**Product:** a low, self-driving robot that goes under a goods rack, lifts it and carries it to a picker.

**Who and why**
- Warehouse operators whose pickers now walk to the shelves.
- Mid-priced: cost matters, but downtime costs the customer more.
- 300 a year.

**The rack**
- Up to 500 kg, centre of mass up to 1,000 mm high and 100 mm off centre.
- 1,000 mm square, with a leg in each corner; 900 mm clear between legs, 310 mm clear underneath.
- Underside: a square code in the middle and two 16 mm locating holes, 504 mm apart. The robot stops within 4 mm of true.

**Performance**
- Lift the rack at least 25 mm off the floor within 5 s, and hold it without power.
- Turn rack and body independently, without limit; a laden quarter turn within 4 s.
- At least 1.1 m/s empty and 0.9 m/s laden.
- 8 h on a charge at a mean 150 W; 48 V system.

**Size and mass**
- At most 1,100 mm long, 750 mm wide and 200 kg.
- At least 18 mm ground clearance.

**Surroundings**
- Indoors, 5 to 40 °C, dust and occasional spills.
- Concrete floor with square codes; up to 5 mm uneven across the robot's width, no sharp steps.
- People will step on the robot: 1,000 N from one foot.
- Existing dock: two contacts side by side, 76 mm apart, 69 mm above the floor, 15 A.
- People share the floor: ISO 3691-4 applies.

**Making**
- We assemble and test in-house. Our suppliers cover casting, moulding and forming of plastics, sheet metal, welding, machining, gear cutting, printing and electronics.

---

**What the tall rack demands**

Robot and rack together weigh about 670 kg: I first allow 150 kg for the robot, but its parts add up to nearer 170 kg, which I use for loads. The rack, 100 mm off centre, adds 500 × 9.81 × 0.1 = 490 N m of tilt. Its height, not motor power, limits acceleration.

**Decisions**

1. **Two driven wheels on the table's axis, four castors.** The body turns on the spot while the table turns back, so the rack can stay still. The body's farthest point, on the bumper, sweeps a 559 mm radius; the legs' inner corners stand at 636 mm.

2. **Rockers instead of sprung wheels.** Each drive wheel shares a rocker with a rear castor, and the front castors share a beam. The chassis therefore rests on three pivots. The wheel is 200 mm from its pivot and the castor 170 mm, so the wheel takes 170/370 = 46% of the pivot's load, laden or empty. That is about 970 N under a central rack. Two springs set for this would push with 1,940 N and lift the 1,670 N empty robot off its castors. The beam swings 1° each way, which follows 360 × tan 1° = 6 mm.

3. **Gentle driving under load.** The wheels stand outboard of their pivots, so each rocker's load reaches the floor 214 + 0.46 × 56 = 240 mm from the centre line. The sides of that support triangle pass 240 × 358/607 = 141 mm from the axis. About that line the worst rack leaves (500 × 0.041 + 170 × 0.141) × 9.81 = 436 N m against tipping. Braking at 0.6 m/s² in a curve at 0.2 m/s² uses about 225 N m.

4. **Wheel drives.** A 400 W motor gives 1.27 × 20 × 0.92 = 23 N m at the wheel. Laden acceleration at 0.5 m/s², with 100 N of rolling drag, needs 435/2 × 0.08 = 17 N m. At 150 rpm a 160 mm wheel runs at 1.26 m/s. The gearbox's output bearing, rated 3 kN, carries the wheel directly. The motors lie lengthwise and point 5° upward, to clear the base plate when a wheel drops.

5. **Four screws and one ring gear for the lift.** A scissor with 400 mm arms, folded to 100 mm, would need 5.25/0.26 = 20 kN of push, and a brake to hold. Four separately driven screws would need electronic levelling. Here a 176-tooth ring gear joins four Tr24 × 5 screws and leaves the middle free for cameras. The motor gives 1.27 × 15 × 0.92 × 0.97² = 16.5 N m, or 16.5 × 2π × 0.33/0.005 = 6.8 kN. Rack, plate and table weigh about 5.25 kN. The screws' lead angle is 4.2°, so they hold without power. Two 30 mm posts take side load and carry the end stops.

6. **A toothed slewing ring for the table.** Its 220 mm bore clears the camera well, and one bearing takes all tilt. The drive gives 0.64 × 300 × 0.92 × 0.97 = 171 N m, rated at 160. An evenly filled rack, 100 mm off centre, has about 88 kg m² of inertia; 70 N m turns it 90° in 2.8 s, with a top speed of 60°/s. Nothing electrical sits on the table, so there is no slip ring.

7. **Rubber pads carry, studs locate.** The rack stands on pads 282 mm high. Two tapered studs reach 303 mm and enter its holes.

8. **Welded chassis.** An 8 mm S235 base plate carries 30 × 30 × 4 tubes. I estimate 90 MPa under the offset rack, still to be tested. After welding and stress relief, the lift's seats are milled in one set-up, because its gears run on fixed centres.

9. **A formed shell and steel covers.** An injection tool for a 924 mm shell does not pay at 300 a year, so it is vacuum-formed ABS. It is clamped at mid-length and grows toward both ends: 395 × 80e-6 × 20 K = 0.6 mm, within the corner holes' 0.75 mm. A foot on the deck goes through steel ribs to the chassis. The rib sees 1,000 × 532/4 = 133 N m, or about 160 MPa.

10. **Seeing and stopping.** A safety scanner looks through a slot 179 mm above the floor. From 1.0 m/s laden, reaction (0.13 m), braking (0.83 m) and reserve (0.1 m) fit a 1.1 m field. At creep the 50 mm deep bumper guards instead, but only the middle 600 mm of a carried rack. The table turns a lifted rack only at floor codes listed as guarded, where fixed scanners or fences keep people out of the circle that its corners sweep. Elsewhere it only turns back under a turning body, so that the rack stays still.

**Bought parts**

Gearmotors, castors, bearings, slewing ring, battery, drivers, safety controller, scanner, bumper, cameras, computer and panel controls.

**Cables**

- The long runs lie on shelves on both sides, above the wheels.
- Free loops serve the rockers and the lift plate.
- The brakes are fed only through the safety controller.

**How it is made**

- Brackets, trays, guards and covers: laser-cut and bent sheet, without form tools.
- Rocker arms and beam: 15 mm S355, laser-cut, with turned bosses bored after welding.
- Screws, nuts, housings and pins: turned. Gears: hobbed, with thinned teeth for the fixed centres.
- Tyres: TPU moulded onto turned hubs.
- Lamps: moulded, since there are four a robot. Panel recess: printed nylon.

**Assembly and service**

1. Weld, relieve and machine the chassis; fit posts, screw units and gear hub while the underside is open.
2. Add rockers, beam, wheels and side trays.
3. Mesh the ring gear; fit cameras, power parts and lift motor.
4. Set the four nuts to one height; lower the lift plate with its slewing ring and turn drive, and screw it down.
5. Fit front electronics, scanner and bumper.
6. Lower the shell; fit hatches, table, battery and covers.

Wheels come off through the side hatches. The battery lifts out once the rear cover is off. The lift nuts need grease monthly, with the covers off.

**Check against the brief**

The changes called for below are not yet in the model that follows; all of them hold up its release.

- Payload 500 kg: missed on the castors; met by drive ratings; chassis and new castors to be tested. Braking or speeding up under the worst rack puts close to 2 kN on a castor rated 200 kg, so there is no reserve. All four must give way to a stronger type, whose rating and room have to be worked out.
- Under the rack: met, with 7 mm over the studs. A 5 mm rise in the floor leaves 2 mm.
- Locating within 4 mm: met; the stud's tip catches 5 mm.
- Lift: met, 32 mm off the floor, full stroke in 3.8 s, holds without power.
- Independent turning: met, endless; quarter turn 2.8 s by calculation. A lifted rack is turned only at guarded floor codes.
- Speed: met, 1.26 m/s empty. Laden it is held to 1.0 m/s.
- Grip: to be tested. Under the worst rack the lighter wheel keeps about 380 N, or 280 N in a curve, and brakes with 670 × 0.6/2 = 201 N. It needs an estimated friction of 0.53, or with its side force 0.75 in a curve. Empty, a wheel carries 970 × 170/670 = 246 N, and braking at 1.1 m/s² takes 170 × 1.1/2 = 94 N, or 0.38. Dust or spills can leave less, so with or without a rack the robot must brake more gently, with longer scanner fields and a creep that still stops within the bumper's 30 mm of overtravel, and take curves slower; the test must show by how much.
- 8 h: met with a new pack, 48 × 30/150 = 9.6 h, until it ages to 8/9.6 = 83% of its capacity; when that is has to be worked out, and the mean power is to be tested.
- Length 984 mm over bumper and stop button, width 651 mm over screw heads, clearance 22 mm: met.
- Mass: about 170 kg, met by estimate; to be weighed.
- Uneven floor: met, 6 mm.
- Foot load: met by calculation for the ribs of the flat deck, 160 MPa against a yield of 235; the sheet beside them is to be tested. Not shown for a heel on the camera cover, 4 mm below the table's face: its 2 mm sheet legs have to be calculated. Missed on the sloping ends, which have no rib and would dent. Each end needs a rib that comes off with its cover and rests on posts from the base plate, sized to clear battery, castors, cables and aerial.
- Dock: met; pads at 76 mm and 69 mm, with a 30 A diode and a 20 A fuse for its 15 A.
- Temperature, dust and spills: to be tested. A skirt and wiper lips close the gap round the table. The 2 mm gap round the camera cover is open, and needs a seal or a drain.
- ISO 3691-4: missed at the rear; the rest to be assessed. The scanner misses objects below its beam, the bumper cannot absorb a stop from above creep, and the rear has no sensor, so backing is limited to docking at 0.1 m/s. A second bumper must guard the rear; its depth has to be worked out with the dock. At creep the front bumper leaves 200 mm of a carried rack bare on each side and stands only 12 mm ahead of it, where a stop takes 23 mm. Guards for this, for low objects above creep and for the sides of a body turning in the open are still to be designed. Nothing watches the sides while the rack turns, its corners sweeping a 707 mm radius at 0.74 m/s. Its legs cross the view of any scanner on the robot, so racks turn only where fixed scanners or fences keep people out of this circle. The list of these places is still to be written, for the computer, which is not safety-rated; how a fixed scanner or a gate safely stops the turn has to be worked out with the customer.
- Cost: not costed; parts and labour must be priced for 300 a year, and the buyer asked for a target.
- Downtime: not shown; the wear life of lift nuts, tyres and bushes has to be worked out.

design.py (build123d, millimetres) builds the pieces and their assembly, and ends with product, the parts list, where each made piece names the folder of its shop programs. Its other words: bodies: what moves as one, the first standing still; joins: how the copies of a body hold; joints: a tree, each at 0 in the pose drawn; stops: copies that meet at the end of a range; couples: gears, screws, belts and cables; rolls: how it runs on the floor; cables: drawn only; order: each copy with the way it comes from, and how far; show: about six seconds of the product at work; along: threaded on before the wire is fixed; carries: the load of its use; yearly: how many are made in a year; spec: the ratings, loads, sizes and flows of such a product; drives: what moves each axis; tools: tool points with their payload. Part 1 of 5:

FILE: design.py
"""Under-rack lifting robot with turntable, 500 kg. The control panel is at the rear (-y); it drives toward +y."""
import functools
import math
from collections import namedtuple

from build123d import *


# ---------------------------------------------------------------- shell and covers
WIDTH, LENGTH, CORNER = 646, 924, 128
CORNER_X, CORNER_Y = WIDTH / 2 - CORNER, LENGTH / 2 - CORNER
BASE_Z, BASE_T = 22, 8
FLOOR = BASE_Z + BASE_T
DECK, CREASE, CREASE_R, SLOPE, SHOULDER = 276, 320, 40, 10, 20
WALL = 4
ROUTED_WALL = 3.5  # the formed wall runs from 1.9 at the shoulders to 6.5 at the foot, so it is routed inside where it locates
DRAFT = 1  # the walls lean in to leave the tool
COVER_T, COVER_R, SEAM, FOOT_GAP = 1.5, 101, 1, 2
SEAT_R, CREST = 14, 0.8  # the formed sheet rounds the step at the covers' edge
OPENING_W, OPENING_L, OPENING_R = 552, 822, 90  # inside the ledge
LEDGE_Z = DECK - COVER_T - WALL
LEDGE_STRIP, LEDGE_STRIP_X = (20, 620, 2), 292  # the shell stands on two strips, set in a jig from the covers' tooled seat; glue makes up the thinned ledge
RAIL_TOP = LEDGE_Z - LEDGE_STRIP[2]
COVER_SCREW_X, COVER_SCREW_Y, CORNER_SCREW_X, CORNER_SCREW_Y = 286, 19, 257, 395
SHELL_FLOAT_HOLE, COVER_FLOAT_HOLE = 7, 5.5  # the shell is clamped at mid-length only, and is free to grow toward both ends
RIB_W, RIB_H, RIB_WALL, RIB_L, RIB_Y = 30, 20, 1.5, OPENING_W - 8, 298  # a foot's 1000 N on the flat deck goes through rib and braces to seats on the rails
RIB_Z = DECK - COVER_T - RIB_H
BRACE_R = 296  # a brace crosses each corner beside the table at 45 degrees, this far from the axis
BRACE_L = math.sqrt(2) * (RIB_L / 2 + RIB_Y - RIB_W / 2) - 2 * BRACE_R
RIB_SEAT, BRACE_SEAT_Y = (15, 30, 8), 152  # narrow enough to let the cutter of the seat pads pass
TABLE_GAP, WIPER_FOOT, WIPER_T, WIPER_LIP, WIPER_PRESS = 3, 5, 2, 0.8, 0.2  # a lip under each cover seals the gap round the table
WINDOW_L, WINDOW_W, WINDOW_Y, WINDOW_RIM, WINDOW_T = 182, 38, 382, 6, 4
HATCH_L, HATCH_TOP, HATCH_R, HATCH_SCREW_Y, HATCH_SCREW_ZS = 572, 205, 8, 272, (48, 194)
FOOT_BLOCK, FOOT_X, FOOT_PLAY = (30, 14, 12), 100, 1.5  # blocks on the base plate back the end walls against a knock
FOOT_REBATE, FOOT_REBATE_TOP = (60, 24, 8), 45
STRIP_W, STRIP_T = 44, 4  # nut strips behind the hatches
STRIP_LAND_W, STRIP_LAND_Y, STRIP_LAND_TOP = 63, 276, 166  # their lands, cut behind the wall through the hatch's opening
LAMP_L, LAMP_H, LAMP_Z = 151, 20, 211
LAMP_SLOT_FROM, LAMP_SLOT_L, LAMP_SLOT_DEEP = 17, 83, 46  # each wall has half of the slot, measured from the start of the corner
LAMP_LED, LAMP_FACE = 112, 118  # radii about the corner's centre
LAMP_WALL, LAMP_FLANGE, LAMP_DRAFT, LENS_PLAY = 2.5, 8, 0.6, 0.2
PANEL_L, PANEL_H, PANEL_Z, PANEL_Y, PANEL_T = 264, 44, 181, -440, 3
KEY_X, BUTTON_X, SELECTOR_X, STOP_X, SOCKET_X, DISPLAY_X = -111, -74, -37, 0, 36, 86
DISPLAY_W, DISPLAY_H = 48, 18
DISPLAY_SCREWS = [(x, y) for x in (-28, 28) for y in (-15, 15)]
SOCKET_SCREWS = [(-10, 10), (10, -10)]
TERMINALS_L, TERMINALS_Y, TERMINALS_Z = 240, -442, 212  # terminal strip on the panel recess
CHARGE_L, CHARGE_H, CHARGE_R, CHARGE_T, CHARGE_Y, CHARGE_Z = 130, 35, 6, 15, -461, 69
PAD_L, PAD_H, PAD_R, PAD_T, PAD_SUNK, PAD_X, PAD_SCREW = 46, 24, 5, 5, 4, 38, 15
SCANNER_SLOT_L, SCANNER_SLOT_H, SCANNER_SLOT_Z = 386, 20, 179  # ISO 3691-4: the beam lies under 200, and covers the rack's width; ISO 13857: a slot of 20 keeps 120 from the gears
EDGE_L, EDGE_H, EDGE_DEEP, EDGE_R = 600, 25, 50, 6  # the safety edge switches after 5 and gives 30 more; a laden stop from creep takes 23
CARRIER_T, CARRIER_CLEAR, EDGE_SCREW_NOTCH = 3, 2, 9  # its carrier is screwed to the nose of the base plate, and stands clear of the shell
EDGE_SCREWS, EDGE_LEAD_X, EDGE_NOTCH = [(x, 0) for x in (-180, -60, 60, 180)], 150, (6, 18)

# ---------------------------------------------------------------- welded chassis
TUBE, TUBE_WALL, TUBE_R = 30, 4, 6  # the wall gives an M4 screw one diameter of thread
RAIL_X, RAIL_L, MID_POST_Y, END_POST_Y = 290, 630, 130, 272
POST_L, SILL_L, CROSS_L = RAIL_TOP - TUBE - FLOOR, END_POST_Y - MID_POST_Y - TUBE, 2 * RAIL_X - TUBE
NOSE_X = 65
SPOT_FACE = 1  # the lift and the pivot seats stand on lands that are milled after welding
LAND = FLOOR - SPOT_FACE
WHEEL_GAP_W, WHEEL_GAP_L, CASTOR_GAP_D, GEARBOX_GAP_X, GEARBOX_GAP_L = 60, 146, 138, 182, 96

# ---------------------------------------------------------------- running gear
WHEEL_D, WHEEL_W, WHEEL_X, TYRE_T, WHEEL_RATIO = 160, 50, 270, 10, 20
AXLE_Z = WHEEL_D / 2
RIM_T, WEB_FROM, WEB_TO, WHEEL_PILOT, WHEEL_PCD = 7, -4, 8, 24, 44
ROCKER_X, PIVOT_Y, REAR_CASTOR_Y, SWING = 214, -200, -370, 3
BEAM_Y, FRONT_CASTOR_X, BEAM_SWING = 358, 180, 1  # the beam follows 6 of unevenness between its castors, then lies on a stop and takes roll
MOTOR_TILT = 5  # the motors point upward, and stay clear of the base plate when a wheel drops
ARM_T, ARM_BELLY, ARM_CREST, PLATE_T = 15, 25, 88, 8
HEEL, TOE, STOP_PAD = 80, 120, (20, 28, 4)  # the stops' distances from the pivot; rubber of 80 Shore A
SEAT_W, SEAT_L, SEAT_H, SEAT_FOOT, CHEEK_L, SEAT_LEAD_IN = 72, 84, 59, 10, 44, 1
SEAT_PAD_W, SEAT_PAD_L, SEAT_PAD_T, TONGUE_W = 84, 190, 12, 56
SEAT_LAND = (SEAT_W + 4, SEAT_L + 4, 10)  # it ends 4 or more short of the tubes and sockets that are welded to the pad
TONGUE_Z = FLOOR + SEAT_PAD_T
SEAT_Z = TONGUE_Z - SPOT_FACE
REAR_CROSS_L, NOSE_L = 2 * ROCKER_X - SEAT_PAD_W, BEAM_Y - TONGUE_W / 2 - END_POST_Y - TUBE / 2
PIN_D, BUSH_D, BUSH_L, BUSH_FLANGE, BOSS_D, BOSS_L = 20, 26, 16, 3, 34, 42
SEAT_GAP = BOSS_L + 2 * BUSH_FLANGE + 0.4
DOWEL_HOLE = 5.98  # a 6 m6 dowel is pressed in
SEAT_SCREWS, SEAT_DOWELS = [(x, y) for x in (-19, 19) for y in (-33, 33)], [(0, -33), (0, 33)]
CASTOR_D, CASTOR_H, CASTOR_TRAIL, CASTOR_W, CASTOR_L = 75, 105, 20, 74, 84
CASTOR_SCREWS = [(x, y) for x in (-25, 25) for y in (-30, 30)]
GEARBOX_W, GEARBOX_L, GEARBOX_H, GEARBOX_NECK = 56, 84, 80, 90
GEARBOX_SCREWS = [(x, y) for x in (-19, 19) for y in (-30, 30)]
GEARBOX_DOWELS = [(-19, 0), (19, 0)]
GUARD_T, GUARD_X, GUARD_W, GUARD_Y, GUARD_H, GUARD_FOOT, GUARD_SCREW = 1.5, 274, 56, 86, 146, 26, (15, 102)

# ---------------------------------------------------------------- servo motors with a 60 mm flange
MOTOR, STATOR_400, STATOR_200, BRAKE_L, ENCODER_L, MOTOR_PLUG = 60, 75, 50, 35, 25, 10
ANGLE_BOX, ANGLE_DROP, ANGLE_NECK, ANGLE_SPIGOT, ANGLE_PCD, ANGLE_COLLAR, ANGLE_SHAFT = 62, 70, 45, 40, 52, 5, 20
ANGLE_KEY, ANGLE_KEY_L, ANGLE_KEY_SUNK, ANGLE_KEYWAY = 6, 28, 3.5, 2.8  # DIN 6885 for a 20 mm shaft: 94 MPa on the flank at the table's peak torque
PINION_HUB_D, PINION_HUB_L = 34, 12

# ---------------------------------------------------------------- lift
STROKE, OVERRUN, LIFT_RATIO = 60, 2, 15
LIFT_MODULE, RING_TEETH, LIFT_TEETH, BACKLASH = 2, 176, 30, 0.08
RING_BACKLASH = 0.25  # the ring gear's teeth are thinner: its pinions stand on fixed centres, and lean toward it under the load
SCREW_R = LIFT_MODULE * (RING_TEETH + LIFT_TEETH) / 2
SCREW_ANGLES = (45, 135, 225, 315)
SCREW_D, LEAD, SCREW_ROOT, NUT_BORE, NUT_ROOT, FLANK_PLAY = 24, 5, 18.5, 19, 24.5, 0.15  # ISO 2904 Tr24 x 5
THREAD_PITCH_R = SCREW_D / 2 - LEAD / 4
SCREW_Z, SCREW_TOP, THREAD_Z, JOURNAL_D = 25, 262, 158, 17.01
RADIAL_Z, THRUST_Z, PINION_Z, PINION_W, KEY_W, KEY_L = 42, 57, 66, 20, 5, 16
HOUSING_D, HOUSING_H, HOUSING_SPIGOT, HOUSING_PCD, SPIGOT_H, END_FLOAT = 66, 31, 41, 55, 3, 0.3
RING_Z, RING_T, RING_PCD, RING_LIP, CLAMP_T = 68, 15, 192, 168, 3
HUB_SEAT, RING_SEAT, RING_BEARING_W, HUB_D, HUB_BORE, HUB_SPIGOT, HUB_PCD = 150, 176, 13, 158, 116, 124, 142
BEARING_NIP, BEARING_FIT = 0.2, 0.02  # both seats are shorter than the bearing, so the clamp rings grip it; its turning ring is pressed in
HUB_SCREWS, INNER_CLAMP_SCREWS = [(x, y) for x in (-65, 65) for y in (-14, 14)], [(x, y) for x in (-33, 33) for y in (-58, 58)]
LIFT_Z, LIFT_T, LIFT_BORE = 223.5, 12, 200
LIFT_TOP = LIFT_Z + LIFT_T
NUT_Z, NUT_D, NUT_FLANGE, NUT_FLANGE_T, NUT_PCD, NUT_SPIGOT_H, NUT_THREAD_L = 163, 36, 60, 12, 48, 10, 40
NUT_TURN, NIPPLE_Z = 20, 24  # slots let each nut turn either way, which levels it by 0.28
GUIDE_X, GUIDE_Y, GUIDE_D, GUIDE_Z, GUIDE_TOP = 181, -80, 30, 34, 257.5
GUIDE_BUSH_D, GUIDE_FLANGE, GUIDE_PCD = 44, 70, 57
SOCKET_W, SOCKET_L, SOCKET_TOP = 50, 72, 65
STOP_CAP_D, STOP_CAP_T = 35, 6
BRACKET_T, BRACKET_BEND, BRACKET_X, BRACKET_W, BRACKET_FOOT, BRACKET_RELIEF = 5, 6, 62, 94, 44, 13
LIFT_MOTOR_Z = PINION_Z + PINION_W + PINION_HUB_L + ANGLE_COLLAR
BRACKET_SCREWS, BRACKET_DOWELS = [(x, y) for x in (-94, 94) for y in (-38, 38)], [(-94, 0), (94, 0)]
SENSOR_L, SENSOR_GAP, SENSOR_SET, LIFT_FLAG_X, FLAG_TOE = 45, 2, 4, 92, 14
LIMIT_Z, LIMIT_PITCH = 107, STROKE - OVERRUN + FLAG_TOE  # each switch is on from 1 before its end of the stroke, and so tells down from up
LIFT_FLAG_SCREWS = [(114, -8), (114, 16)]

# ---------------------------------------------------------------- turntable
TABLE_D, TABLE_Z, TABLE_T, TABLE_BEVEL, TABLE_BORE = 544, 267, 12, 3, 244
TABLE_TOP = TABLE_Z + TABLE_T
SKIRT_H, SKIRT_T = 55, 4  # it shuts the gap under the raised table, and stays in the wipers over the whole stroke
DISC_D, DISC_T, DISC_BORE, DISC_PCD = 318, 3, 102, 264
WELL_L, WELL_WALL = 66, 2  # a sleeve under the disc stays round the camera cover over the whole stroke
MAT_IN, MAT_OUT, MAT_GAP, MAT_T = 165, 237, 24, 3
STUD_X, STUD_BASE, STUD_FLATS, STUD_H, TABLE_FLAG_Y, TABLE_FLAG_D, TABLE_FLAG_H = 252, 28, 12, 24, 246, 16, 18
TURN_MODULE, SLEW_TEETH, TURN_TEETH, TURN_RATIO, TURN_ANGLE = 2.5, 132, 22, 50, -75
TURN_R = TURN_MODULE * (SLEW_TEETH + TURN_TEETH) / 2
TURN_BACKLASH = 0.12  # the turn pinion's teeth are thinner: it stands on a fixed centre
SLEW_BORE, SLEW_RACE, SLEW_H, SLEW_STEP, SLEW_IN_PCD, SLEW_OUT_PCD = 220, 270, 27, 5, 242, 298
SLEW_LAND_D, SLEW_LAND_DEEP = SLEW_RACE + 2, 0.5  # the ring stands on a milled land
SLEW_Z = LIFT_TOP - SLEW_LAND_DEEP
SLEW_DOWEL_ANGLE, DOWEL_SLIP, DOWEL_SLOT_W, DOWEL_SLOT_L = 90, 6.02, 6.05, 8  # each ring carries two dowels; one slips into a reamed hole, the other into a slot
ZERO_Y, ZERO_Z, ZERO_SCREWS = -220, 254, [(-20, -203), (-38, -203)]

# ---------------------------------------------------------------- cameras
CAP_D, CAP_T, CAP_WINDOW, CAP_WINDOW_R, CAP_WINDOW_DEEP, CAP_SLOT, CAP_SLOT_Y, LENS_HOLE = 98, 13, (30, 32), 2.5, 9, (38, 10), 37, 14
SHEET_T, BRIDGE_X, BRIDGE_W, BRIDGE_TOP, PILLAR_X, PILLAR_L = 2, 53, 48, 207, 40, 55
BRIDGE_Z = RING_Z + RING_BEARING_W + CLAMP_T
CAMERA, CAMERA_EAR = 40, 26
BOARD_T, LIGHT_L, LIGHT_W, LIGHT_Y, LIGHT_SCREW_X, LIGHT_PILLAR = 1.6, 50, 28, 28, 20, 50
LIGHT_PLUG, CABLE_NOTCH = (8, -2), 28
LIGHT_GUIDE_T, LIGHT_GUIDE_PRESS = 12, 0.08  # it brings the light up to the top of the slot

# ---------------------------------------------------------------- electrics
BATTERY, BATTERY_Y, BATTERY_EAR = (284, 106, 222), -332, 16  # it stands clear of the table, and lifts straight out once the rear cover is off
BATTERY_PLUG, BATTERY_PLUG_AT = (30, 56, 30), (157, -8, 175)
BATTERY_SCREWS = [(side * x, y) for side in (-1, 1) for x, y in ((153, 38), (132, -64))]
TRAY_T, TRAY_TOP, TRAY_Y, TRAY_X, TRAY_W, TRAY_LEG_W = 3, 158, 348, 252, 146, 96
UNITS_Y, TRAY_NOTCH_W, TRAY_NOTCH_Y = 335, 164, 361
TRAY_SCREWS = [(x, y) for x in (-271, 271) for y in (-22, 22)]
SIDE_X, SIDE_BOTTOM, SIDE_TOP, SIDE_SCREW_Z, SHELF_W = RAIL_X - TUBE / 2, 98, 193, 172, 46
SHELF_GAP_W, SHELF_GAP_L, SHELF_GAP_Y, SIDE_SLOT = 26, 150, 193, 4
DRIVER_Y, DRIVER_Z = 201, 134
IO_L, IO_W, IO_X, IO_Y, IO_PILLAR = 140, 80, 0, 318, 9  # the board lies wholly outside the gap round the table
IO_SCREWS = [(x, y) for x in (-65, 65) for y in (-35, 35)]
IO_PLUGS = {"lower light": (-48, -33), "upper light": (-33, -33), "sounder": (33, -33),
            "left bus": (-62, -22), "panel": (-62, 0), "computer": (-62, 21), "right bus": (62, -22), "relay": (62, -3), "supply": (62, 17),
            "zero": (-48, 33), "docked": (-33, 33), "left lamp": (-18, 33), "right lamp": (48, 33)}
RELAY_ROWS = {-16: ("lower limit", "upper limit", "board", "left stop", "left speed", None, "fields", "scanner"),
              16: ("right stop", "contactor", "right speed", "panel", None, "supply", None, "edge")}
RELAY_PLUGS = {name: (x, 13 * k - 45.5) for x, row in RELAY_ROWS.items() for k, name in enumerate(row) if name}

# A bought box: its size, where it stands, its screws and the sockets on its top.
Unit = namedtuple("Unit", "size at screws sockets")
COMPUTER = Unit((140, 110, 42), (-156, UNITS_Y, TRAY_TOP), [(x, y) for x in (-50, 50) for y in (-62, 62)], [(58, -20), (42, -20), (-40, -20), (58, 0), (58, 26), (20, 42), (58, 42)])
RELAY = Unit((66, 110, 42), (118, UNITS_Y, TRAY_TOP), [(0, -62), (0, 62)], list(RELAY_PLUGS.values()))
CONVERTER = Unit((70, 110, 42), (191, UNITS_Y, TRAY_TOP), [(0, -62), (0, 62)], [(-5, -20), (-15, 3), (-15, 19.5), (15, 40)])
POWER_Y, CHARGER_Y = -251, -412  # the units on the floor, before and behind the battery
PRECHARGE = Unit((70, 40, 40), (-120, POWER_Y + 12, FLOOR), [(-42, 0), (42, 0)], [(20, -4), (-20, -12)])  # 20 from the battery; the base plate takes its heat
BLOCK = Unit((92, 32, 26), (-12, POWER_Y, FLOOR), [(-53, 0), (53, 0)], [(x, y) for y in (8, -8) for x in (-36, -18, 0, 18, 36)])
CONTACTOR = Unit((44, 44, 50), (82, POWER_Y, FLOOR), [(-29, 0), (29, 0)], [(-12, -8), (-12, 8), (2, 0), (15, 0)])
FUSE = Unit((52, 22, 26), (146, POWER_Y + 8, FLOOR), [(0, -18)], [(-16, 0), (16, 0)])
CHARGE_CONTACTOR = CONTACTOR._replace(at=(88, CHARGER_Y, FLOOR))
DIODE = Unit((60, 36, 30), (-80, CHARGER_Y, FLOOR), [(-37, 0), (37, 0)], [(20, 10), (-20, 0), (0, -10), (0, 4)])
DRIVER = Unit((130, 60, 25), None, [(x, y) for x in (-45, 45) for y in (-20, 20)], [(16 * k - 56, 30) for k in range(8)])
SOUNDER = Unit((48, 48, 24), (148, 218, FLOOR), [(0, -30), (0, 30)], [(0, 0)])
PLUG_H = 6
SCANNER, SCANNER_Y, SCANNER_Z, SCANNER_PLUG_Z, FIELD_PLUG_Y = (80, 80, 95), 404, 112, 15, -20  # it stands over the beam's pivot
SCANNER_SCREWS = [(x, y) for x in (-28, 28) for y in (6, 32)]
STAND_X, STAND_Y, STAND_W, STAND_FOOT, STAND_SCREWS = 56, 423, 44, 23, [(-70, -15), (70, -15)]
CHARGE_SCREWS, CHARGE_FOOT = [(-9, -425), (9, -425)], 32
CHARGE_FLOAT_HOLE, CHARGE_WASHER = 6.5, (4.3, 12, 1.6)  # the charging plate moves 1.25 each way on its bracket, and is centred in the shell's opening
THIN_NUT_H, LUG_T, LUG_L, LUG_D = 2.7, 1.5, 21, 6.5

# ---------------------------------------------------------------- ISO metric screws
PITCH = {3: 0.5, 4: 0.7, 5: 0.8, 6: 1, 8: 1.25, 10: 1.5}
CLEAR = {3: 3.4, 4: 4.5, 5: 5.5, 6: 6.6, 8: 9}
HEAD = {3: 5.5, 4: 7, 5: 8.5, 6: 10, 8: 13}
HEX_KEY = {3: 2.5, 4: 3, 5: 4, 6: 5, 8: 6}
UP, DOWN = (0, 0, 1), (0, 0, -1)
FOOT, HUNG = (Align.CENTER, Align.CENTER, Align.MIN), (Align.CENTER, Align.CENTER, Align.MAX)


def tan(degrees):
    return math.tan(math.radians(degrees))


def polar(r, degrees):
    return r * math.cos(math.radians(degrees)), r * math.sin(math.radians(degrees))


def circle_of(pcd, count, start=0):
    return [polar(pcd / 2, start + 360 * k / count) for k in range(count)]


def frame(origin, z=UP, x=None):
    return Location(Plane(origin=origin, z_dir=z, x_dir=x or ((0, 1, 0) if abs(z[0]) > 0.9 else (1, 0, 0))))


def level(z):
    return Pos(0, 0, z)


def under(z):
    """The face at height z that looks down; x and y keep their sense in the hole patterns, which are mirrored back."""
    return frame((0, 0, z), DOWN)


def spots(face, points):
    """A place for each point of a pattern on a face, with z out of the face."""
    flipped = Plane(face).z_dir.Z < -0.99
    return [face * Pos(x, -y if flipped else y) for x, y in points]


def spread(places, inner):
    return [outer * place for outer in places for place in inner]


# A hole from its mouth: "thread" is the tapped depth, "sink" the countersink's diameter.
Bore = namedtuple("Bore", "mouth d depth thread sink reamed", defaults=(0, 0, False))


def plain(face, points, d, depth, reamed=False):
    return [Bore(p, d, depth, reamed=reamed) for p in spots(face, points)]


def tapped(face, points, m, depth, blind=False):
    return [Bore(p, m, depth + 3 * PITCH[m] * blind, depth) for p in spots(face, points)]


def sunk(face, points, m, depth):
    return [Bore(p, CLEAR[m], depth, sink=2.24 * m) for p in spots(face, points)]


def cutters(bores):
    """What the drills, taps and countersinks take away."""
    solids = []
    for b in bores:
        mouth = [(b.sink / 2, 0), (b.d / 2, (b.d - b.sink) / 2)] if b.sink else [(b.d / 2, 0)]
        core = (b.d - PITCH[b.d]) / 2 if 0 < b.thread < b.depth else 0
        end = [(b.d / 2, -b.thread), (core, -b.thread), (core, -b.depth)] if core else [(b.d / 2, -b.depth)]
        solids.append(b.mouth * Solid.revolve(half_section([(0, 0), *mouth, *end, (0, -b.depth)]), 360, Axis.Z))
    return solids


def half_section(points):
    """The section of a round piece, from (radius, height) points."""
    return Face(Wire.make_polygon([(r, 0, z) for r, z in points]))


def bent_section(path, t, r):
    """The section of a bent sheet in XZ, from the corners of its middle line."""
    with BuildSketch(Plane.XZ) as section:
        with BuildLine():
            FilletPolyline(*path, radius=r + t / 2)
        trace(line_width=t)
    return section.sketch


def hat(x, height, foot, t):
    """The middle line of a hat section that stands on z = 0."""
    half = [(x, height - t / 2), (x, t / 2), (x + foot, t / 2)]
    return [(-u, v) for u, v in half[::-1]] + half


def gear_outline(module, teeth, backlash=BACKLASH):
    """Involute teeth of 20 degrees, one of them on +x."""
    pitch, alpha = module * teeth / 2, math.radians(20)
    base, tip, root = pitch * math.cos(alpha), pitch + module, pitch - 1.25 * module
    involute = lambda a: math.tan(a) - a
    half = lambda r: math.degrees((math.pi * module / 2 - backlash) / (2 * pitch) + involute(alpha) - involute(math.acos(min(base / r, 1))))
    radii, step, edges = (max(base, root), pitch, tip), 360 / teeth, []
    for k in range(teeth):
        rising, falling = ([polar(r, k * step + side * half(r)) for r in radii] for side in (-1, 1))
        feet = polar(root, k * step - half(root)), polar(root, k * step + half(root)), polar(root, (k + 1) * step - half(root))
        edges += [Edge.make_three_point_arc(*rising), Edge.make_line(rising[2], falling[2]), Edge.make_three_point_arc(*falling[::-1]), Edge.make_line(feet[1], feet[2])]
        if base > root:
            edges += [Edge.make_line(feet[0], rising[0]), Edge.make_line(falling[0], feet[1])]
    return Face(Wire(edges))


def groove_width(r, outside):
    """The width of the Tr24 x 5 groove at radius r, in the screw or in the nut."""
    return LEAD / 2 + FLANK_PLAY + (r - THREAD_PITCH_R) * (2 if outside else -2) * tan(15)


def thread_groove(r_mouth, r_floor, z_from, turns):
    """The groove of that thread, turn by turn; its middle passes +x at z_from."""
    half = lambda r: groove_width(r, r_mouth > r_floor) / 2
    section = half_section([(r_mouth, -half(r_mouth)), (r_floor, -half(r_floor)), (r_floor, half(r_floor)), (r_mouth, half(r_mouth))])
    turn = Solid.sweep(section, Wire([Edge.make_helix(LEAD, LEAD, THREAD_PITCH_R)]), is_frenet=True)
    return [level(z_from + k * LEAD) * turn for k in range(turns)]


# ================================================================ shell, covers and lamps
def deck_z(y):
    return DECK - max(abs(y) - CREASE, 0) * tan(SLOPE)


def on_slope(x, y, drop=0):
    """A place on the falling end of the deck, drop under its surface."""
    return Pos(x, y, deck_z(y)) * Rot(-math.copysign(SLOPE, y), 0, 0) * level(-drop)


def on_side(side, inset=0):
    """The side wall's face at the foot of the shell: x runs along the robot, y up the wall."""
    return Rot(0, 0, 90 - 90 * side) * Pos(WIDTH / 2, 0, FLOOR) * Rot(0, -DRAFT, 0) * frame((-inset, 0, 0), (1, 0, 0))


def plan(radius, mode=Mode.ADD):
    return RectangleRounded(2 * (CORNER_X + radius), 2 * (CORNER_Y + radius), radius, mode=mode)


def roof(drop):
    """All that lies at least drop under the deck's surface."""
    crease, far = CREASE - drop * tan(SLOPE / 2), LENGTH / 2 + 40
    end = DECK - drop - (far - crease) * tan(SLOPE)
    with BuildPart() as block:
        with BuildSketch(Plane.YZ) as side:
            Polygon((-far, 0), (far, 0), (far, end), (crease, DECK - drop), (-crease, DECK - drop), (-far, end), align=None)
            fillet(side.vertices().group_by(Axis.Y)[-1], CREASE_R - drop)
        extrude(amount=WIDTH, both=True)
    return block.part


@functools.cache
def hull(inset, below=0):
    """The body's shape, inset from its skin and drawn on below its foot, with the seat of the covers."""
    with BuildPart() as seat:
        with BuildSketch(Plane.XY.offset(HATCH_TOP)):
            plan(COVER_R + SEAM / 2 + SEAT_R + inset)
        extrude(amount=DECK)
        add(roof(inset + COVER_T), mode=Mode.SUBTRACT)
        fillet(seat.edges().filter_by(lambda e: (e @ 0.5).Z < DECK and abs((e % 0.5).Z) < 0.5 and abs(abs((e @ 0.5).Y) - CREASE) + abs((e @ 0.5).X) > 20), SEAT_R + inset)
    with BuildPart() as body:
        with BuildSketch(Plane.XY.offset(FLOOR - below)):
            plan(CORNER - inset + below * tan(DRAFT))
        extrude(amount=DECK, taper=DRAFT)
        add(roof(inset), mode=Mode.INTERSECT)
        walls = [e for f in body.faces() if abs(f.normal_at().Z) < 0.1 for e in f.edges()]
        fillet([e for f in body.faces() if f.normal_at().Z > 0.9 for e in f.edges() if e in walls], SHOULDER - inset)
        add(seat.part, mode=Mode.SUBTRACT)
        add(roof(inset + CREST), mode=Mode.INTERSECT)
    return body.part


CORNERS = [(sx, sy) for sy in (-1, 1) for sx in (-1, 1)]
LAMPS = [Pos(sx * CORNER_X, sy * CORNER_Y, LAMP_Z) * Rot(0, 0, math.degrees(math.atan2(sy, sx))) for sx, sy in CORNERS]
SEAM_SCREWS = [(sx * COVER_SCREW_X, sy * COVER_SCREW_Y) for sx, sy in CORNERS]
CORNER_SCREWS = [on_slope(sx * CORNER_SCREW_X, sy * CORNER_SCREW_Y) for sx, sy in CORNERS]
SHELL_BORES = plain(level(DECK - COVER_T), SEAM_SCREWS, SHELL_FLOAT_HOLE, WALL + 1) + [Bore(p * level(-COVER_T), COVER_FLOAT_HOLE, WALL + 1) for p in CORNER_SCREWS]


def deck_opening():
    with BuildSketch() as opening:
        RectangleRounded(OPENING_W, OPENING_L, OPENING_R)
        Circle(TABLE_D / 2 + TABLE_GAP + WIPER_FOOT + 1)  # room for the wipers
    return opening.sketch


def foot_rebates():
    with BuildSketch() as rebates:
        with GridLocations(2 * FOOT_X, LENGTH - 2 * ROUTED_WALL - FOOT_REBATE[1], 2, 2):
            RectangleRounded(*FOOT_REBATE)
    return rebates.sketch


def strip_lands():
    """On a side wall; they run out through its foot."""
    with BuildSketch() as lands:
        with GridLocations(2 * STRIP_LAND_Y, 0, 2, 1):
            SlotCenterToCenter(2 * STRIP_LAND_TOP, STRIP_LAND_W, rotation=90)
    return lands.sketch


def rear_openings():
    with BuildSketch() as openings:
        with Locations((0, PANEL_Z)):
            SlotOverall(PANEL_L, PANEL_H)
        with Locations((0, CHARGE_Z)):
            RectangleRounded(CHARGE_L + 2 * SEAM, CHARGE_H + 2 * SEAM, CHARGE_R + SEAM)
    return openings.sketch


def scanner_slot():
    with BuildSketch() as slot:
        with Locations((0, SCANNER_SLOT_Z)):
            SlotOverall(SCANNER_SLOT_L, SCANNER_SLOT_H)
    return slot.sketch


def hatch_opening():
    """It runs out through the foot of the wall."""
    with BuildSketch() as opening:
        RectangleRounded(HATCH_L + 2 * SEAM, HATCH_TOP + SEAM, HATCH_R + SEAM, align=(Align.CENTER, Align.MIN))
    return opening.sketch


def lamp_slots(corner):
    with BuildSketch() as slots:
        with Locations((0, LAMP_Z)):
            with GridLocations(2 * (corner + LAMP_SLOT_FROM) + LAMP_SLOT_L, 0, 2, 1):
                SlotOverall(LAMP_SLOT_L, LAMP_H)
    return slots.sketch


def on_wall(sx, sy):
    """Where a wall's openings are drawn: upright, from the ground up."""
    return frame((sx * WIDTH / 2, sy * LENGTH / 2, 0), (sx, sy, 0), (-sy, sx, 0))


WALLS = {(0, -1): rear_openings, (0, 1): scanner_slot, (-1, 0): hatch_opening, (1, 0): hatch_opening}


def make_shell():
    with BuildPart() as shell:
        add(hull(0))
        add(hull(WALL, 1), mode=Mode.SUBTRACT)
        split(bisect_by=Plane.XY.offset(FLOOR + FOOT_GAP))
        extrude(level(HATCH_TOP) * deck_opening(), amount=DECK, mode=Mode.SUBTRACT)
        for (sx, sy), openings in WALLS.items():
            wall = Plane(on_wall(sx, sy)).offset(10)
            extrude(wall * openings(), amount=-25, mode=Mode.SUBTRACT)
            extrude(wall * lamp_slots(CORNER_Y if sx else CORNER_X), amount=-10 - LAMP_SLOT_DEEP, mode=Mode.SUBTRACT)
        extrude(foot_rebates(), amount=FOOT_REBATE_TOP, dir=UP, mode=Mode.SUBTRACT)
        for side in (-1, 1):
            extrude(on_side(side, ROUTED_WALL) * strip_lands(), amount=-WALL, mode=Mode.SUBTRACT)
        add(cutters(SHELL_BORES), mode=Mode.SUBTRACT)
    return shell.part


def make_ledge_strip():
    """x points outward."""
    with BuildPart() as strip:
        with BuildSketch():
            Rectangle(*LEDGE_STRIP[:2])
            with Locations(*[(-LEDGE_STRIP[0] / 2, y) for y in (-COVER_SCREW_Y, COVER_SCREW_Y)]):
                SlotCenterToCenter(2 * (COVER_SCREW_X - LEDGE_STRIP_X) + LEDGE_STRIP[0], SHELL_FLOAT_HOLE, mode=Mode.SUBTRACT)
        extrude(amount=LEDGE_STRIP[2])
    return strip.part


def cover_path():
    crease, end = CREASE - COVER_T / 2 * tan(SLOPE / 2), CORNER_Y + COVER_R
    return [(SEAM / 2, -COVER_T / 2), (crease, -COVER_T / 2), (end + 5, -COVER_T / 2 - (end + 5 - crease) * tan(SLOPE))]


def cover(window):
    """Half of the deck; x runs from the seam to the end."""
    slope = Plane(Pos(CREASE, 0) * Rot(0, SLOPE, 0))
    along = lambda y: (y - CREASE) / math.cos(math.radians(SLOPE))
    with BuildPart() as sheet:
        extrude(bent_section(cover_path(), COVER_T, COVER_T), amount=CORNER_X + COVER_R, both=True)
        with BuildSketch(slope):
            with Locations((along(CORNER_Y + COVER_R), 0)):
                RectangleRounded(LENGTH, 2 * (CORNER_X + COVER_R), COVER_R, align=(Align.MAX, Align.CENTER))
        extrude(amount=DECK, both=True, mode=Mode.INTERSECT)
        Cylinder(TABLE_D / 2 + TABLE_GAP, 10, mode=Mode.SUBTRACT)
        with Locations((COVER_SCREW_Y, -COVER_SCREW_X), (COVER_SCREW_Y, COVER_SCREW_X)):
            Hole(CLEAR[4] / 2)
        with BuildSketch(slope):
            with Locations((along(CORNER_SCREW_Y), -CORNER_SCREW_X), (along(CORNER_SCREW_Y), CORNER_SCREW_X)):
                Circle(COVER_FLOAT_HOLE / 2)
            if window:
                with Locations((along(WINDOW_Y), 0)):
                    SlotOverall(WINDOW_L + 0.6, WINDOW_W + 0.6, rotation=90)
        extrude(amount=5, both=True, mode=Mode.SUBTRACT)
    return sheet.part


def make_rear_cover():
    return cover(window=False)


def make_front_cover():
    return cover(window=True)


def rib_tube(width, length):
    """Along x, about its middle."""
    with BuildPart() as bar:
        with BuildSketch(Plane.YZ):
            RectangleRounded(width, RIB_H, 2 * RIB_WALL)
            RectangleRounded(width - 2 * RIB_WALL, RIB_H - 2 * RIB_WALL, RIB_WALL, mode=Mode.SUBTRACT)
        extrude(amount=length / 2, both=True)
    return bar.part


def make_cover_rib():
    return rib_tube(RIB_W, RIB_L)


def make_cover_brace():
    """Square tube, mitred at both ends; its short side is at +y."""
    with BuildPart() as brace:
        add(rib_tube(RIB_H, BRACE_L + 2 * RIB_H))
        for side in (-1, 1):
            split(bisect_by=Plane((side * BRACE_L / 2, 0, 0), z_dir=(side, 1, 0)), keep=Keep.BOTTOM)
    return brace.part


def make_rib_seat():
    with BuildPart() as seat:
        Box(*RIB_SEAT)
    return seat.part


def make_radio_window():
    with BuildPart() as window:
        with BuildSketch():
            SlotOverall(WINDOW_L, WINDOW_W)
        extrude(amount=-COVER_T)
        with BuildSketch(Plane.XY.offset(-COVER_T)):
            SlotOverall(WINDOW_L + 2 * WINDOW_RIM, WINDOW_W + 2 * WINDOW_RIM)
        extrude(amount=COVER_T - WINDOW_T)
    return window.part


HATCH_SCREWS = [(side * HATCH_SCREW_Y, z - FLOOR) for side in (-1, 1) for z in HATCH_SCREW_ZS]


def make_side_hatch():
    with BuildPart() as hatch:
        with BuildSketch() as outline:
            with Locations((0, FOOT_GAP)):
                Rectangle(HATCH_L, HATCH_TOP - FLOOR - FOOT_GAP, align=(Align.CENTER, Align.MIN))
            fillet(outline.vertices().group_by(Axis.Y)[-1], HATCH_R)
            with Locations(*HATCH_SCREWS):
                Circle(CLEAR[4] / 2, mode=Mode.SUBTRACT)
        extrude(amount=WALL)
    return hatch.part


STRIP_PITCH = HATCH_SCREW_ZS[1] - HATCH_SCREW_ZS[0]
STRIP_BORES = tapped(level(STRIP_T), [(0, -STRIP_PITCH / 2), (0, STRIP_PITCH / 2)], 4, STRIP_T)
NUT_PLATE_BORES = tapped(level(STRIP_T), [(0, 0)], 4, STRIP_T)


def make_nut_strip():
    with BuildPart() as strip:
        with BuildSketch():
            with Locations((STRIP_W / 2 - 10, 0)):
                RectangleRounded(STRIP_W, STRIP_PITCH + 24, 4)
        extrude(amount=STRIP_T)
        add(cutters(STRIP_BORES), mode=Mode.SUBTRACT)
    return strip.part


def make_nut_plate():
    with BuildPart() as plate:
        with BuildSketch():
            RectangleRounded(32, 16, 4)
        extrude(amount=STRIP_T)
        add(cutters(NUT_PLATE_BORES), mode=Mode.SUBTRACT)
    return plate.part


FOOT_SCREWS = [(sx * FOOT_X, sy * (LENGTH / 2 - ROUTED_WALL - FOOT_PLAY - FOOT_BLOCK[1] / 2)) for sx, sy in CORNERS]
FOOT_BORES = plain(level(FOOT_BLOCK[2]), [(0, 0)], CLEAR[5], FOOT_BLOCK[2])


def make_foot_block():
    with BuildPart() as block:
        Box(*FOOT_BLOCK, align=FOOT)
        add(cutters(FOOT_BORES), mode=Mode.SUBTRACT)
    return block.part


def lamp_layer(r_in, r_out, grow, draft=LAMP_DRAFT):
    """A slot-shaped layer that follows the corner, grow larger all round than the shell's slot; x points out of its middle."""
    with BuildPart() as layer:
        with BuildSketch(Plane.YZ.offset(CORNER)):
            SlotOverall(LAMP_L + 2 * grow, LAMP_H + 2 * grow)
        extrude(amount=-CORNER / 2, taper=draft)
        Cylinder(r_out, 2 * LAMP_H, rotation=(0, 0, 180), mode=Mode.INTERSECT)
        Cylinder(r_in, 2 * LAMP_H, rotation=(0, 0, 180), mode=Mode.SUBTRACT)
    return layer.part


def inside_corner(inset=0):
    """The room inside the shell's corner, about the lamp's height."""
    r = CORNER - WALL - inset - (LAMP_Z - FLOOR) * tan(DRAFT)
    return Cone(r + 40 * tan(DRAFT), r - 40 * tan(DRAFT), 80, rotation=(0, 0, 180), mode=Mode.PRIVATE)


def make_lamp_housing():
    with BuildPart() as housing:
        add(lamp_layer(LAMP_LED, CORNER, LAMP_FLANGE))
        add(inside_corner(LAMP_WALL), mode=Mode.SUBTRACT)
        add(lamp_layer(LAMP_LED - LAMP_WALL, CORNER, LAMP_WALL))
        add(inside_corner(), mode=Mode.INTERSECT)
        add(lamp_layer(LAMP_LED, CORNER, 0), mode=Mode.SUBTRACT)
        with Locations(Plane.YZ.offset(LAMP_LED)):
            Cylinder(3, 8, mode=Mode.SUBTRACT)  # for the lead
    return housing.part


def make_lamp_lens():
    with BuildPart() as lens:
        add(lamp_layer(LAMP_LED, LAMP_FACE, -LENS_PLAY))
        add(lamp_layer(LAMP_LED - 1, LAMP_FACE - 3, -3.4, -LAMP_DRAFT), mode=Mode.SUBTRACT)
        with PolarLocations(LAMP_FACE + 2.2, 23, -33, 66, endpoint=True):
            Cylinder(3, LAMP_H, mode=Mode.SUBTRACT)  # flutes that spread the light
    return lens.part


def make_led_strip():
    with BuildPart() as strip:
        add(lamp_layer(LAMP_LED, LAMP_LED + 1, -6, 0))
        with PolarLocations(LAMP_LED + 1.5, 9, -32, 64, endpoint=True):
            Box(1.6, 5, 5)
    return strip.part


PANEL = frame((0, PANEL_Y, PANEL_Z), (0, -1, 0))
TERMINALS_SCREWS = [(side * (TERMINALS_L / 2 - 14), PANEL_Y - TERMINALS_Y) for side in (-1, 1)]


def make_panel_recess():
    """z = 0 is the face that carries the controls; y is up."""
    wall = Plane(PANEL.inverse() * Pos(0, WALL - LENGTH / 2, FLOOR) * Rot(-DRAFT, 0, 0) * frame((0, 0, PANEL_Z - FLOOR), (0, -1, 0)))
    top = TERMINALS_Z - PANEL_Z
    with BuildPart() as recess:
        with BuildSketch(Plane.XY.offset(-PANEL_T)):
            SlotOverall(PANEL_L + 2 * PANEL_T, PANEL_H + 2 * PANEL_T)
        extrude(amount=40)
        with BuildSketch(wall):
            SlotOverall(PANEL_L + 20, PANEL_H + 17)
        extrude(amount=-PANEL_T)
        with Locations(*[frame((x, top, z), (0, 1, 0)) for x, z in TERMINALS_SCREWS]):
            Cylinder(4.5, top - PANEL_H / 2, align=HUNG)
            Cylinder(1.15, 7.5, align=HUNG, mode=Mode.SUBTRACT)
        split(bisect_by=wall, keep=Keep.BOTTOM)
        with BuildSketch():
            SlotOverall(PANEL_L, PANEL_H)
        extrude(amount=40, mode=Mode.SUBTRACT)
        with BuildSketch():
            with Locations((KEY_X, 0), (BUTTON_X, 0), (SELECTOR_X, 0), (STOP_X, 0)):
                Circle(22.4 / 2)  # IEC 60947-5-1 panel hole
            with Locations((SOCKET_X, 0)):
                Circle(10.2)
            with Locations((DISPLAY_X, 0)):
                Rectangle(DISPLAY_W + 0.6, DISPLAY_H + 0.6)
                with Locations(*DISPLAY_SCREWS):
                    Circle(CLEAR[3] / 2)
        extrude(amount=-PANEL_T, mode=Mode.SUBTRACT)
        with Locations(*shifted(SOCKET_SCREWS, SOCKET_X, 0)):
            Cylinder(3.5, 8, align=HUNG)
            Cylinder(1.15, 8, align=HUNG, mode=Mode.SUBTRACT)
    return recess.part


CHARGE = frame((0, CHARGE_Y, CHARGE_Z), (0, -1, 0))
PAD_SCREWS = [(-PAD_SCREW, 0), (PAD_SCREW, 0)]
PADS = [Pos(side * PAD_X, 0, -PAD_SUNK) for side in (-1, 1)]
PAD_BORES = sunk(level(PAD_T), [(0, 0)], 5, PAD_T) + sunk(level(PAD_T), PAD_SCREWS, 3, PAD_T)
CHARGE_BACK_SCREWS = [(0, -8), (0, 8)]

CHARGE_BORES = ([b for pad in PADS for b in plain(pad, [(0, 0)], CLEAR[5], CHARGE_T - PAD_SUNK) + tapped(pad, PAD_SCREWS, 3, CHARGE_T - PAD_SUNK)]
                + tapped(under(-CHARGE_T), CHARGE_BACK_SCREWS, 4, 10.5, blind=True))


def pad_pocket():
    return RectangleRounded(PAD_L + 0.4, PAD_H + 0.4, PAD_R + 0.2)


def make_charging_plate():
    with BuildPart() as plate:
        with BuildSketch():
            RectangleRounded(CHARGE_L, CHARGE_H, CHARGE_R)
        extrude(amount=-CHARGE_T)
        with BuildSketch():
            with Locations((-PAD_X, 0), (PAD_X, 0)):
                pad_pocket()
        extrude(amount=-PAD_SUNK, mode=Mode.SUBTRACT)
        add(cutters(CHARGE_BORES), mode=Mode.SUBTRACT)
    return plate.part


def make_charging_pad():
    with BuildPart() as pad:
        with BuildSketch():
            RectangleRounded(PAD_L, PAD_H, PAD_R)
        extrude(amount=PAD_T)
        add(cutters(PAD_BORES), mode=Mode.SUBTRACT)
    return pad.part


CHARGE_PATH = [(BRACKET_T / 2, CHARGE_Z - FLOOR + CHARGE_H / 2), (BRACKET_T / 2, BRACKET_T / 2), (CHARGE_FOOT, BRACKET_T / 2)]
CHARGE_BRACKET_BORES = (plain(level(BRACKET_T), [(y - CHARGE_Y - CHARGE_T, x) for x, y in CHARGE_SCREWS], CLEAR[5], BRACKET_T)
                        + plain(frame((BRACKET_T, 0, CHARGE_Z - FLOOR), (1, 0, 0)), CHARGE_BACK_SCREWS, CHARGE_FLOAT_HOLE, BRACKET_T))


def make_charging_bracket():
    with BuildPart() as bracket:
        extrude(bent_section(CHARGE_PATH, BRACKET_T, BRACKET_BEND), amount=18, both=True)
        add(cutters(CHARGE_BRACKET_BORES), mode=Mode.SUBTRACT)
    return bracket.part


# ================================================================ chassis
def shifted(points, x, y):
    return [(x + u, y + v) for u, v in points]


def turned(points, place):
    return [tuple((place * Pos(x, y)).position)[:2] for x, y in points]


SCREW_AXES = [Rot(0, 0, a) * Pos(SCREW_R, 0) for a in SCREW_ANGLES]
GUIDE_AXES = [Pos(side * GUIDE_X, GUIDE_Y) * Rot(0, 0, math.degrees(math.atan2(GUIDE_Y, side * GUIDE_X))) for side in (-1, 1)]
CASTORS = [(-ROCKER_X, REAR_CASTOR_Y), (ROCKER_X, REAR_CASTOR_Y), (-FRONT_CASTOR_X, BEAM_Y), (FRONT_CASTOR_X, BEAM_Y)]
SIDES = (-1, 1)
SEATS = [Pos(s * ROCKER_X, PIVOT_Y, SEAT_Z) * Rot(0, 0, 90 - 90 * s) for s in SIDES] + [Pos(0, BEAM_Y, SEAT_Z) * Rot(0, 0, 90)]
HOUSING_SCREWS = circle_of(HOUSING_PCD, 4, 45)
GUARD_SCREWS = [(sx * (GUARD_X - GUARD_SCREW[0]), sy * GUARD_SCREW[1]) for sx in (-1, 1) for sy in (-1, 1)]
UNIT_SCREWS = [p for u in (PRECHARGE, BLOCK, FUSE, CONTACTOR, CHARGE_CONTACTOR, DIODE, SOUNDER) for p in shifted(u.screws, *u.at[:2])]
LIFT_LANDS = [(0, 0, HUB_SPIGOT, HUB_D + 2), *[(x, y, HOUSING_SPIGOT, HOUSING_D + 2) for x, y in circle_of(2 * SCREW_R, 4, SCREW_ANGLES[0])]]  # place, bore and land
NOSE = frame((0, LENGTH / 2, BASE_T / 2), (0, 1, 0))
BASE_BORES = (sunk(under(0), [p for axis in SCREW_AXES for p in turned(HOUSING_SCREWS, axis)], 5, BASE_T)
              + sunk(under(0), circle_of(HUB_PCD, 6, 30), 6, BASE_T) + sunk(under(0), [(-GUIDE_X, GUIDE_Y), (GUIDE_X, GUIDE_Y)], 8, BASE_T)
              + tapped(level(BASE_T), shifted(BATTERY_SCREWS, 0, BATTERY_Y), 6, BASE_T)
              + tapped(level(BASE_T), GUARD_SCREWS + shifted(TRAY_SCREWS, 0, TRAY_Y) + CHARGE_SCREWS + FOOT_SCREWS + shifted(STAND_SCREWS, 0, STAND_Y) + shifted(BRACKET_SCREWS, 0, SCREW_R), 5, BASE_T)
              + tapped(level(BASE_T), UNIT_SCREWS, 4, BASE_T) + plain(level(BASE_T), shifted(BRACKET_DOWELS, 0, SCREW_R), DOWEL_HOLE, BASE_T, reamed=True)
              + tapped(NOSE, EDGE_SCREWS, 4, 11, blind=True))


def make_base_plate():
    with BuildPart() as plate:
        with BuildSketch():
            plan(CORNER)
            with GridLocations(2 * WHEEL_X + WHEEL_GAP_W, 0, 2, 1):
                RectangleRounded(2 * WHEEL_GAP_W, WHEEL_GAP_L, 8, mode=Mode.SUBTRACT)  # open to the side, so that a wheel comes off through its hatch
                RectangleRounded(2 * (WHEEL_X - GEARBOX_GAP_X) + WHEEL_GAP_W, GEARBOX_GAP_L, 8, mode=Mode.SUBTRACT)  # the gearbox dips into it
            with Locations(*CASTORS):
                Circle(CASTOR_GAP_D / 2, mode=Mode.SUBTRACT)
            with Locations(SOUNDER.at[:2]):
                Circle(15, mode=Mode.SUBTRACT)
            with Locations(*[p for seat in SEATS for p in turned(SEAT_DOWELS, seat)]):
                Circle(5, mode=Mode.SUBTRACT)  # room for the reamer of the seats' dowel holes
            with Locations((EDGE_LEAD_X, LENGTH / 2)):
                SlotOverall(2 * EDGE_NOTCH[1], EDGE_NOTCH[0], rotation=90, mode=Mode.SUBTRACT)  # for the safety edge's lead
        extrude(amount=BASE_T)
        for x, y, bore, land in LIFT_LANDS:
            with Locations((x, y, BASE_T)):
                CounterBoreHole(bore / 2, land / 2, SPOT_FACE)
        add(cutters(BASE_BORES), mode=Mode.SUBTRACT)
    return plate.part


def tube(length, bores=()):
    """Square tube along y, about its middle."""
    with BuildPart() as bar:
        with BuildSketch(Plane.XZ):
            RectangleRounded(TUBE, TUBE, TUBE_R)
            RectangleRounded(TUBE - 2 * TUBE_WALL, TUBE - 2 * TUBE_WALL, TUBE_R - TUBE_WALL, mode=Mode.SUBTRACT)
        extrude(amount=length / 2, both=True)
        if bores:
            add(cutters(bores), mode=Mode.SUBTRACT)
    return bar.part


VENT_BORES = plain(level(TUBE / 2), [(0, 0)], 5, TUBE_WALL)
POST_BORES = tapped(level(TUBE / 2), [(0, SIDE_SCREW_Z - FLOOR - POST_L / 2)], 4, TUBE_WALL)
RAIL_BORES = tapped(level(TUBE / 2), [(COVER_SCREW_X - RAIL_X, y) for y in (-COVER_SCREW_Y, COVER_SCREW_Y)], 4, TUBE_WALL)


def make_post():
    return tube(POST_L, VENT_BORES + POST_BORES)


def make_sill():
    return tube(SILL_L, VENT_BORES)


def make_top_rail():
    return tube(RAIL_L, RAIL_BORES)


def make_cross_tube():
    return tube(CROSS_L, VENT_BORES)


def make_rear_cross_tube():
    return tube(REAR_CROSS_L, VENT_BORES)


def make_nose_tube():
    return tube(NOSE_L)


def plate_with(width, length, t, bores):
    with BuildPart() as plate:
        with BuildSketch():
            RectangleRounded(width, length, 6)
        extrude(amount=t)
        add(cutters(bores), mode=Mode.SUBTRACT)
    return plate.part


SEAT_LAND_T = SEAT_Z - FLOOR
SEAT_PAD_BORES = tapped(level(SEAT_LAND_T), SEAT_SCREWS, 8, SEAT_LAND_T) + plain(level(SEAT_LAND_T), SEAT_DOWELS, DOWEL_HOLE, SEAT_LAND_T, reamed=True)
SEAT_PAD_QUARTER = [(SEAT_PAD_W / 2, 26), (TONGUE_W / 2, 50), (TONGUE_W / 2, SEAT_PAD_L / 2)]


def make_seat_pad():
    """The seat stands on a milled land; the tongues stay as rolled, and carry the stops."""
    half = [(x, -y) for x, y in SEAT_PAD_QUARTER[::-1]] + SEAT_PAD_QUARTER
    with BuildPart() as pad:
        with BuildSketch() as outline:
            Polygon(*half, *[(-x, -y) for x, y in half], align=None)
            fillet(outline.vertices(), 4)
        extrude(amount=SEAT_PAD_T)
        with BuildSketch(Plane.XY.offset(SEAT_PAD_T)):
            RectangleRounded(*SEAT_LAND)
        extrude(amount=-SPOT_FACE, mode=Mode.SUBTRACT)
        add(cutters(SEAT_PAD_BORES), mode=Mode.SUBTRACT)
    return pad.part


# ================================================================ rockers, beam and wheels
SET_SCREW_X, SET_SCREW_L = (SEAT_W + SEAT_GAP) / 4, 10
SEAT_BORES = plain(level(SEAT_FOOT), SEAT_DOWELS, 6, SEAT_FOOT, reamed=True) + tapped(level(SEAT_H), [(SET_SCREW_X, 0)], 6, SET_SCREW_L + 1)
PIN_BORE = Bore(frame((SEAT_W / 2, 0, AXLE_Z - SEAT_Z), (1, 0, 0)), PIN_D, SEAT_W, sink=PIN_D + 1)  # H7


def make_pivot_seat():
    with BuildPart() as seat:
        Box(SEAT_W, SEAT_L, SEAT_FOOT, align=FOOT)
        Box(SEAT_W, CHEEK_L, SEAT_H, align=FOOT)
        with Locations((0, 0, SEAT_FOOT)):
            Box(SEAT_GAP, SEAT_L, SEAT_H, align=FOOT, mode=Mode.SUBTRACT)
        chamfer(seat.edges().filter_by(Axis.Y).group_by(Axis.Z)[-1].sort_by(Axis.X)[1:3], SEAT_LEAD_IN)
        add(cutters([PIN_BORE, *SEAT_BORES, *plain(level(SEAT_FOOT), SEAT_SCREWS, CLEAR[8], SEAT_FOOT)]), mode=Mode.SUBTRACT)
    return seat.part


def make_stop_pad():
    with BuildPart() as pad:
        with BuildSketch():
            RectangleRounded(*STOP_PAD[:2], 2)
        extrude(amount=STOP_PAD[2])
    return pad.part


PIN_R, PIN_END, CLIP_Z = PIN_D / 2 - 0.02, SEAT_W / 2 + 4, SEAT_W / 2 + 0.2
PIN_HEAD_R, PIN_HEAD_H, CLIP_GROOVE_R, CLIP_GROOVE_W = 14, 4, 9.5, 1.3  # DIN 471 groove for 20 mm
PIN_PROFILE = [(PIN_R - 1, PIN_END), (PIN_R, PIN_END - 1), (PIN_R, -SEAT_W / 2), (PIN_HEAD_R - 0.5, -SEAT_W / 2), (PIN_HEAD_R, -SEAT_W / 2 - 0.5), (PIN_HEAD_R, -SEAT_W / 2 - PIN_HEAD_H)]
PIN_GROOVE = (CLIP_GROOVE_R, CLIP_Z, CLIP_Z + CLIP_GROOVE_W)


def stepped(*steps, chamfer=0.5):
    """An outside profile from (diameter, top, bottom) steps, top down, with both ends chamfered."""
    points = [p for d, top, bottom in steps for p in ((d / 2, top), (d / 2, bottom))]
    (r0, z0), (r1, z1) = points[0], points[-1]
    return [(r0 - chamfer, z0), (r0, z0 - chamfer), *points[1:-1], (r1, z1 + chamfer), (r1 - chamfer, z1)]


def bored(*steps):
    """The same for a bore, with a lead-in at both mouths."""
    return [(r + 1, z) if k in (0, 2 * len(steps) + 1) else (r, z) for k, (r, z) in enumerate(stepped(*steps))]


def round_piece(outside, inside=(), grooves=(), bores=()):
    """A turned piece. Both profiles are (radius, height) from the top down; a groove is (radius, from, to)."""
    with BuildPart() as piece:
        revolve(half_section([*outside, *(inside[::-1] or [(0, outside[-1][1]), (0, outside[0][1])])]), Axis.Z)
        for r, low, high in grooves:
            revolve(half_section([(r, low), (r + 20, low), (r + 20, high), (r, high)]), Axis.Z, mode=Mode.SUBTRACT)
        if bores:
            add(cutters(bores), mode=Mode.SUBTRACT)
    return piece.part


def make_pivot_pin():
    return round_piece(PIN_PROFILE, grooves=[PIN_GROOVE])


BOSS_OUTSIDE, BOSS_INSIDE = stepped((BOSS_D, BOSS_L / 2, -BOSS_L / 2)), bored((BUSH_D, BOSS_L / 2, -BOSS_L / 2))  # H7, for the sintered bushes


def make_pivot_boss():
    return round_piece(BOSS_OUTSIDE, BOSS_INSIDE)


def stop_face(near, far, z, swing):
    """The face of an arm that lies flat on a stop pad, glued on at height z, at the end of the swing."""
    return turned([(x, z + STOP_PAD[2] - AXLE_Z) for x in (near, far)], Rot(0, 0, swing))


def mirrored(points):
    return [(-x, y) for x, y in points[::-1]]


# The arms lie in XY about their pivot, y up; they sit on top of their plates.
CASTOR_SEAT, GEARBOX_SEAT = CASTOR_H + PLATE_T - AXLE_Z, GEARBOX_H / 2 + PLATE_T
CASTOR_ARM, WHEEL_ARM = PIVOT_Y - REAR_CASTOR_Y, -PIVOT_Y


def castor_end(reach, swing):
    """From the arm's belly over its heel and round the castor's end."""
    return [(46, -ARM_BELLY), *stop_face(HEEL - 12, HEEL + 12, TONGUE_Z, swing), (reach - 54, CASTOR_SEAT), (reach + 34, CASTOR_SEAT), (reach + 34, CASTOR_SEAT + 18), (reach - 60, CASTOR_SEAT + 26)]


GEARBOX_END = turned([(-GEARBOX_L / 2 - 10, GEARBOX_SEAT), (GEARBOX_L / 2 - 4, GEARBOX_SEAT), (GEARBOX_L / 2 - 4, GEARBOX_SEAT + 16)], Pos(WHEEL_ARM, 0) * Rot(0, 0, MOTOR_TILT))
ROCKER_OUTLINE = [*mirrored(castor_end(CASTOR_ARM, SWING)), (40, -ARM_BELLY), *stop_face(TOE - 35, TOE + 12, SOCKET_TOP, SWING), *GEARBOX_END, (TOE + 15, ARM_CREST), (0, 36)]
BEAM_HALF = [*castor_end(FRONT_CASTOR_X, BEAM_SWING), (45, 26)]
ROCKER_WINDOWS, BEAM_WINDOWS = [(-66, 10, 40), (58, 21, 38), (108, 37, 34)], [(-76, 5, 36), (76, 5, 36)]  # place and diameter


def arm(outline, windows):
    with BuildPart() as bar:
        with BuildSketch() as side:
            Polygon(*outline, align=None)
            fillet(side.vertices().filter_by(lambda v: v.Y > 0), 8)
            Circle(BOSS_D / 2 + 0.1, mode=Mode.SUBTRACT)
            for x, y, d in windows:
                with Locations((x, y)):
                    Circle(d / 2, mode=Mode.SUBTRACT)
        extrude(amount=ARM_T / 2, both=True)
    return bar.part


def make_rocker_arm():
    return arm(ROCKER_OUTLINE, ROCKER_WINDOWS)


def make_castor_beam():
    return arm(BEAM_HALF + mirrored(BEAM_HALF), BEAM_WINDOWS)


GEARBOX_PLATE_BORES = plain(level(PLATE_T), GEARBOX_SCREWS, CLEAR[6], PLATE_T) + plain(level(PLATE_T), GEARBOX_DOWELS, DOWEL_HOLE, PLATE_T, reamed=True)


def make_gearbox_plate():
    return plate_with(GEARBOX_W + 2, GEARBOX_L, PLATE_T, GEARBOX_PLATE_BORES)


def make_castor_plate():
    return plate_with(CASTOR_W, CASTOR_L, PLATE_T, plain(level(PLATE_T), CASTOR_SCREWS, CLEAR[8], PLATE_T))


HUB_R = WHEEL_D / 2 - TYRE_T
WHEEL_SCREWS = circle_of(WHEEL_PCD, 6)
WHEEL_OUTSIDE = [(HUB_R, WHEEL_W / 2), (HUB_R, -WHEEL_W / 2)]
WHEEL_OUTER_DISH = [(HUB_R - RIM_T, WHEEL_W / 2), (HUB_R - RIM_T, WEB_TO + 3), (HUB_R - RIM_T - 3, WEB_TO), (WHEEL_PILOT / 2, WEB_TO)]
WHEEL_INNER_DISH = [(WHEEL_PILOT / 2, WEB_FROM + 0.5), (WHEEL_PILOT / 2 + 0.5, WEB_FROM), (HUB_R - RIM_T - 3, WEB_FROM), (HUB_R - RIM_T, WEB_FROM - 3), (HUB_R - RIM_T, -WHEEL_W / 2)]
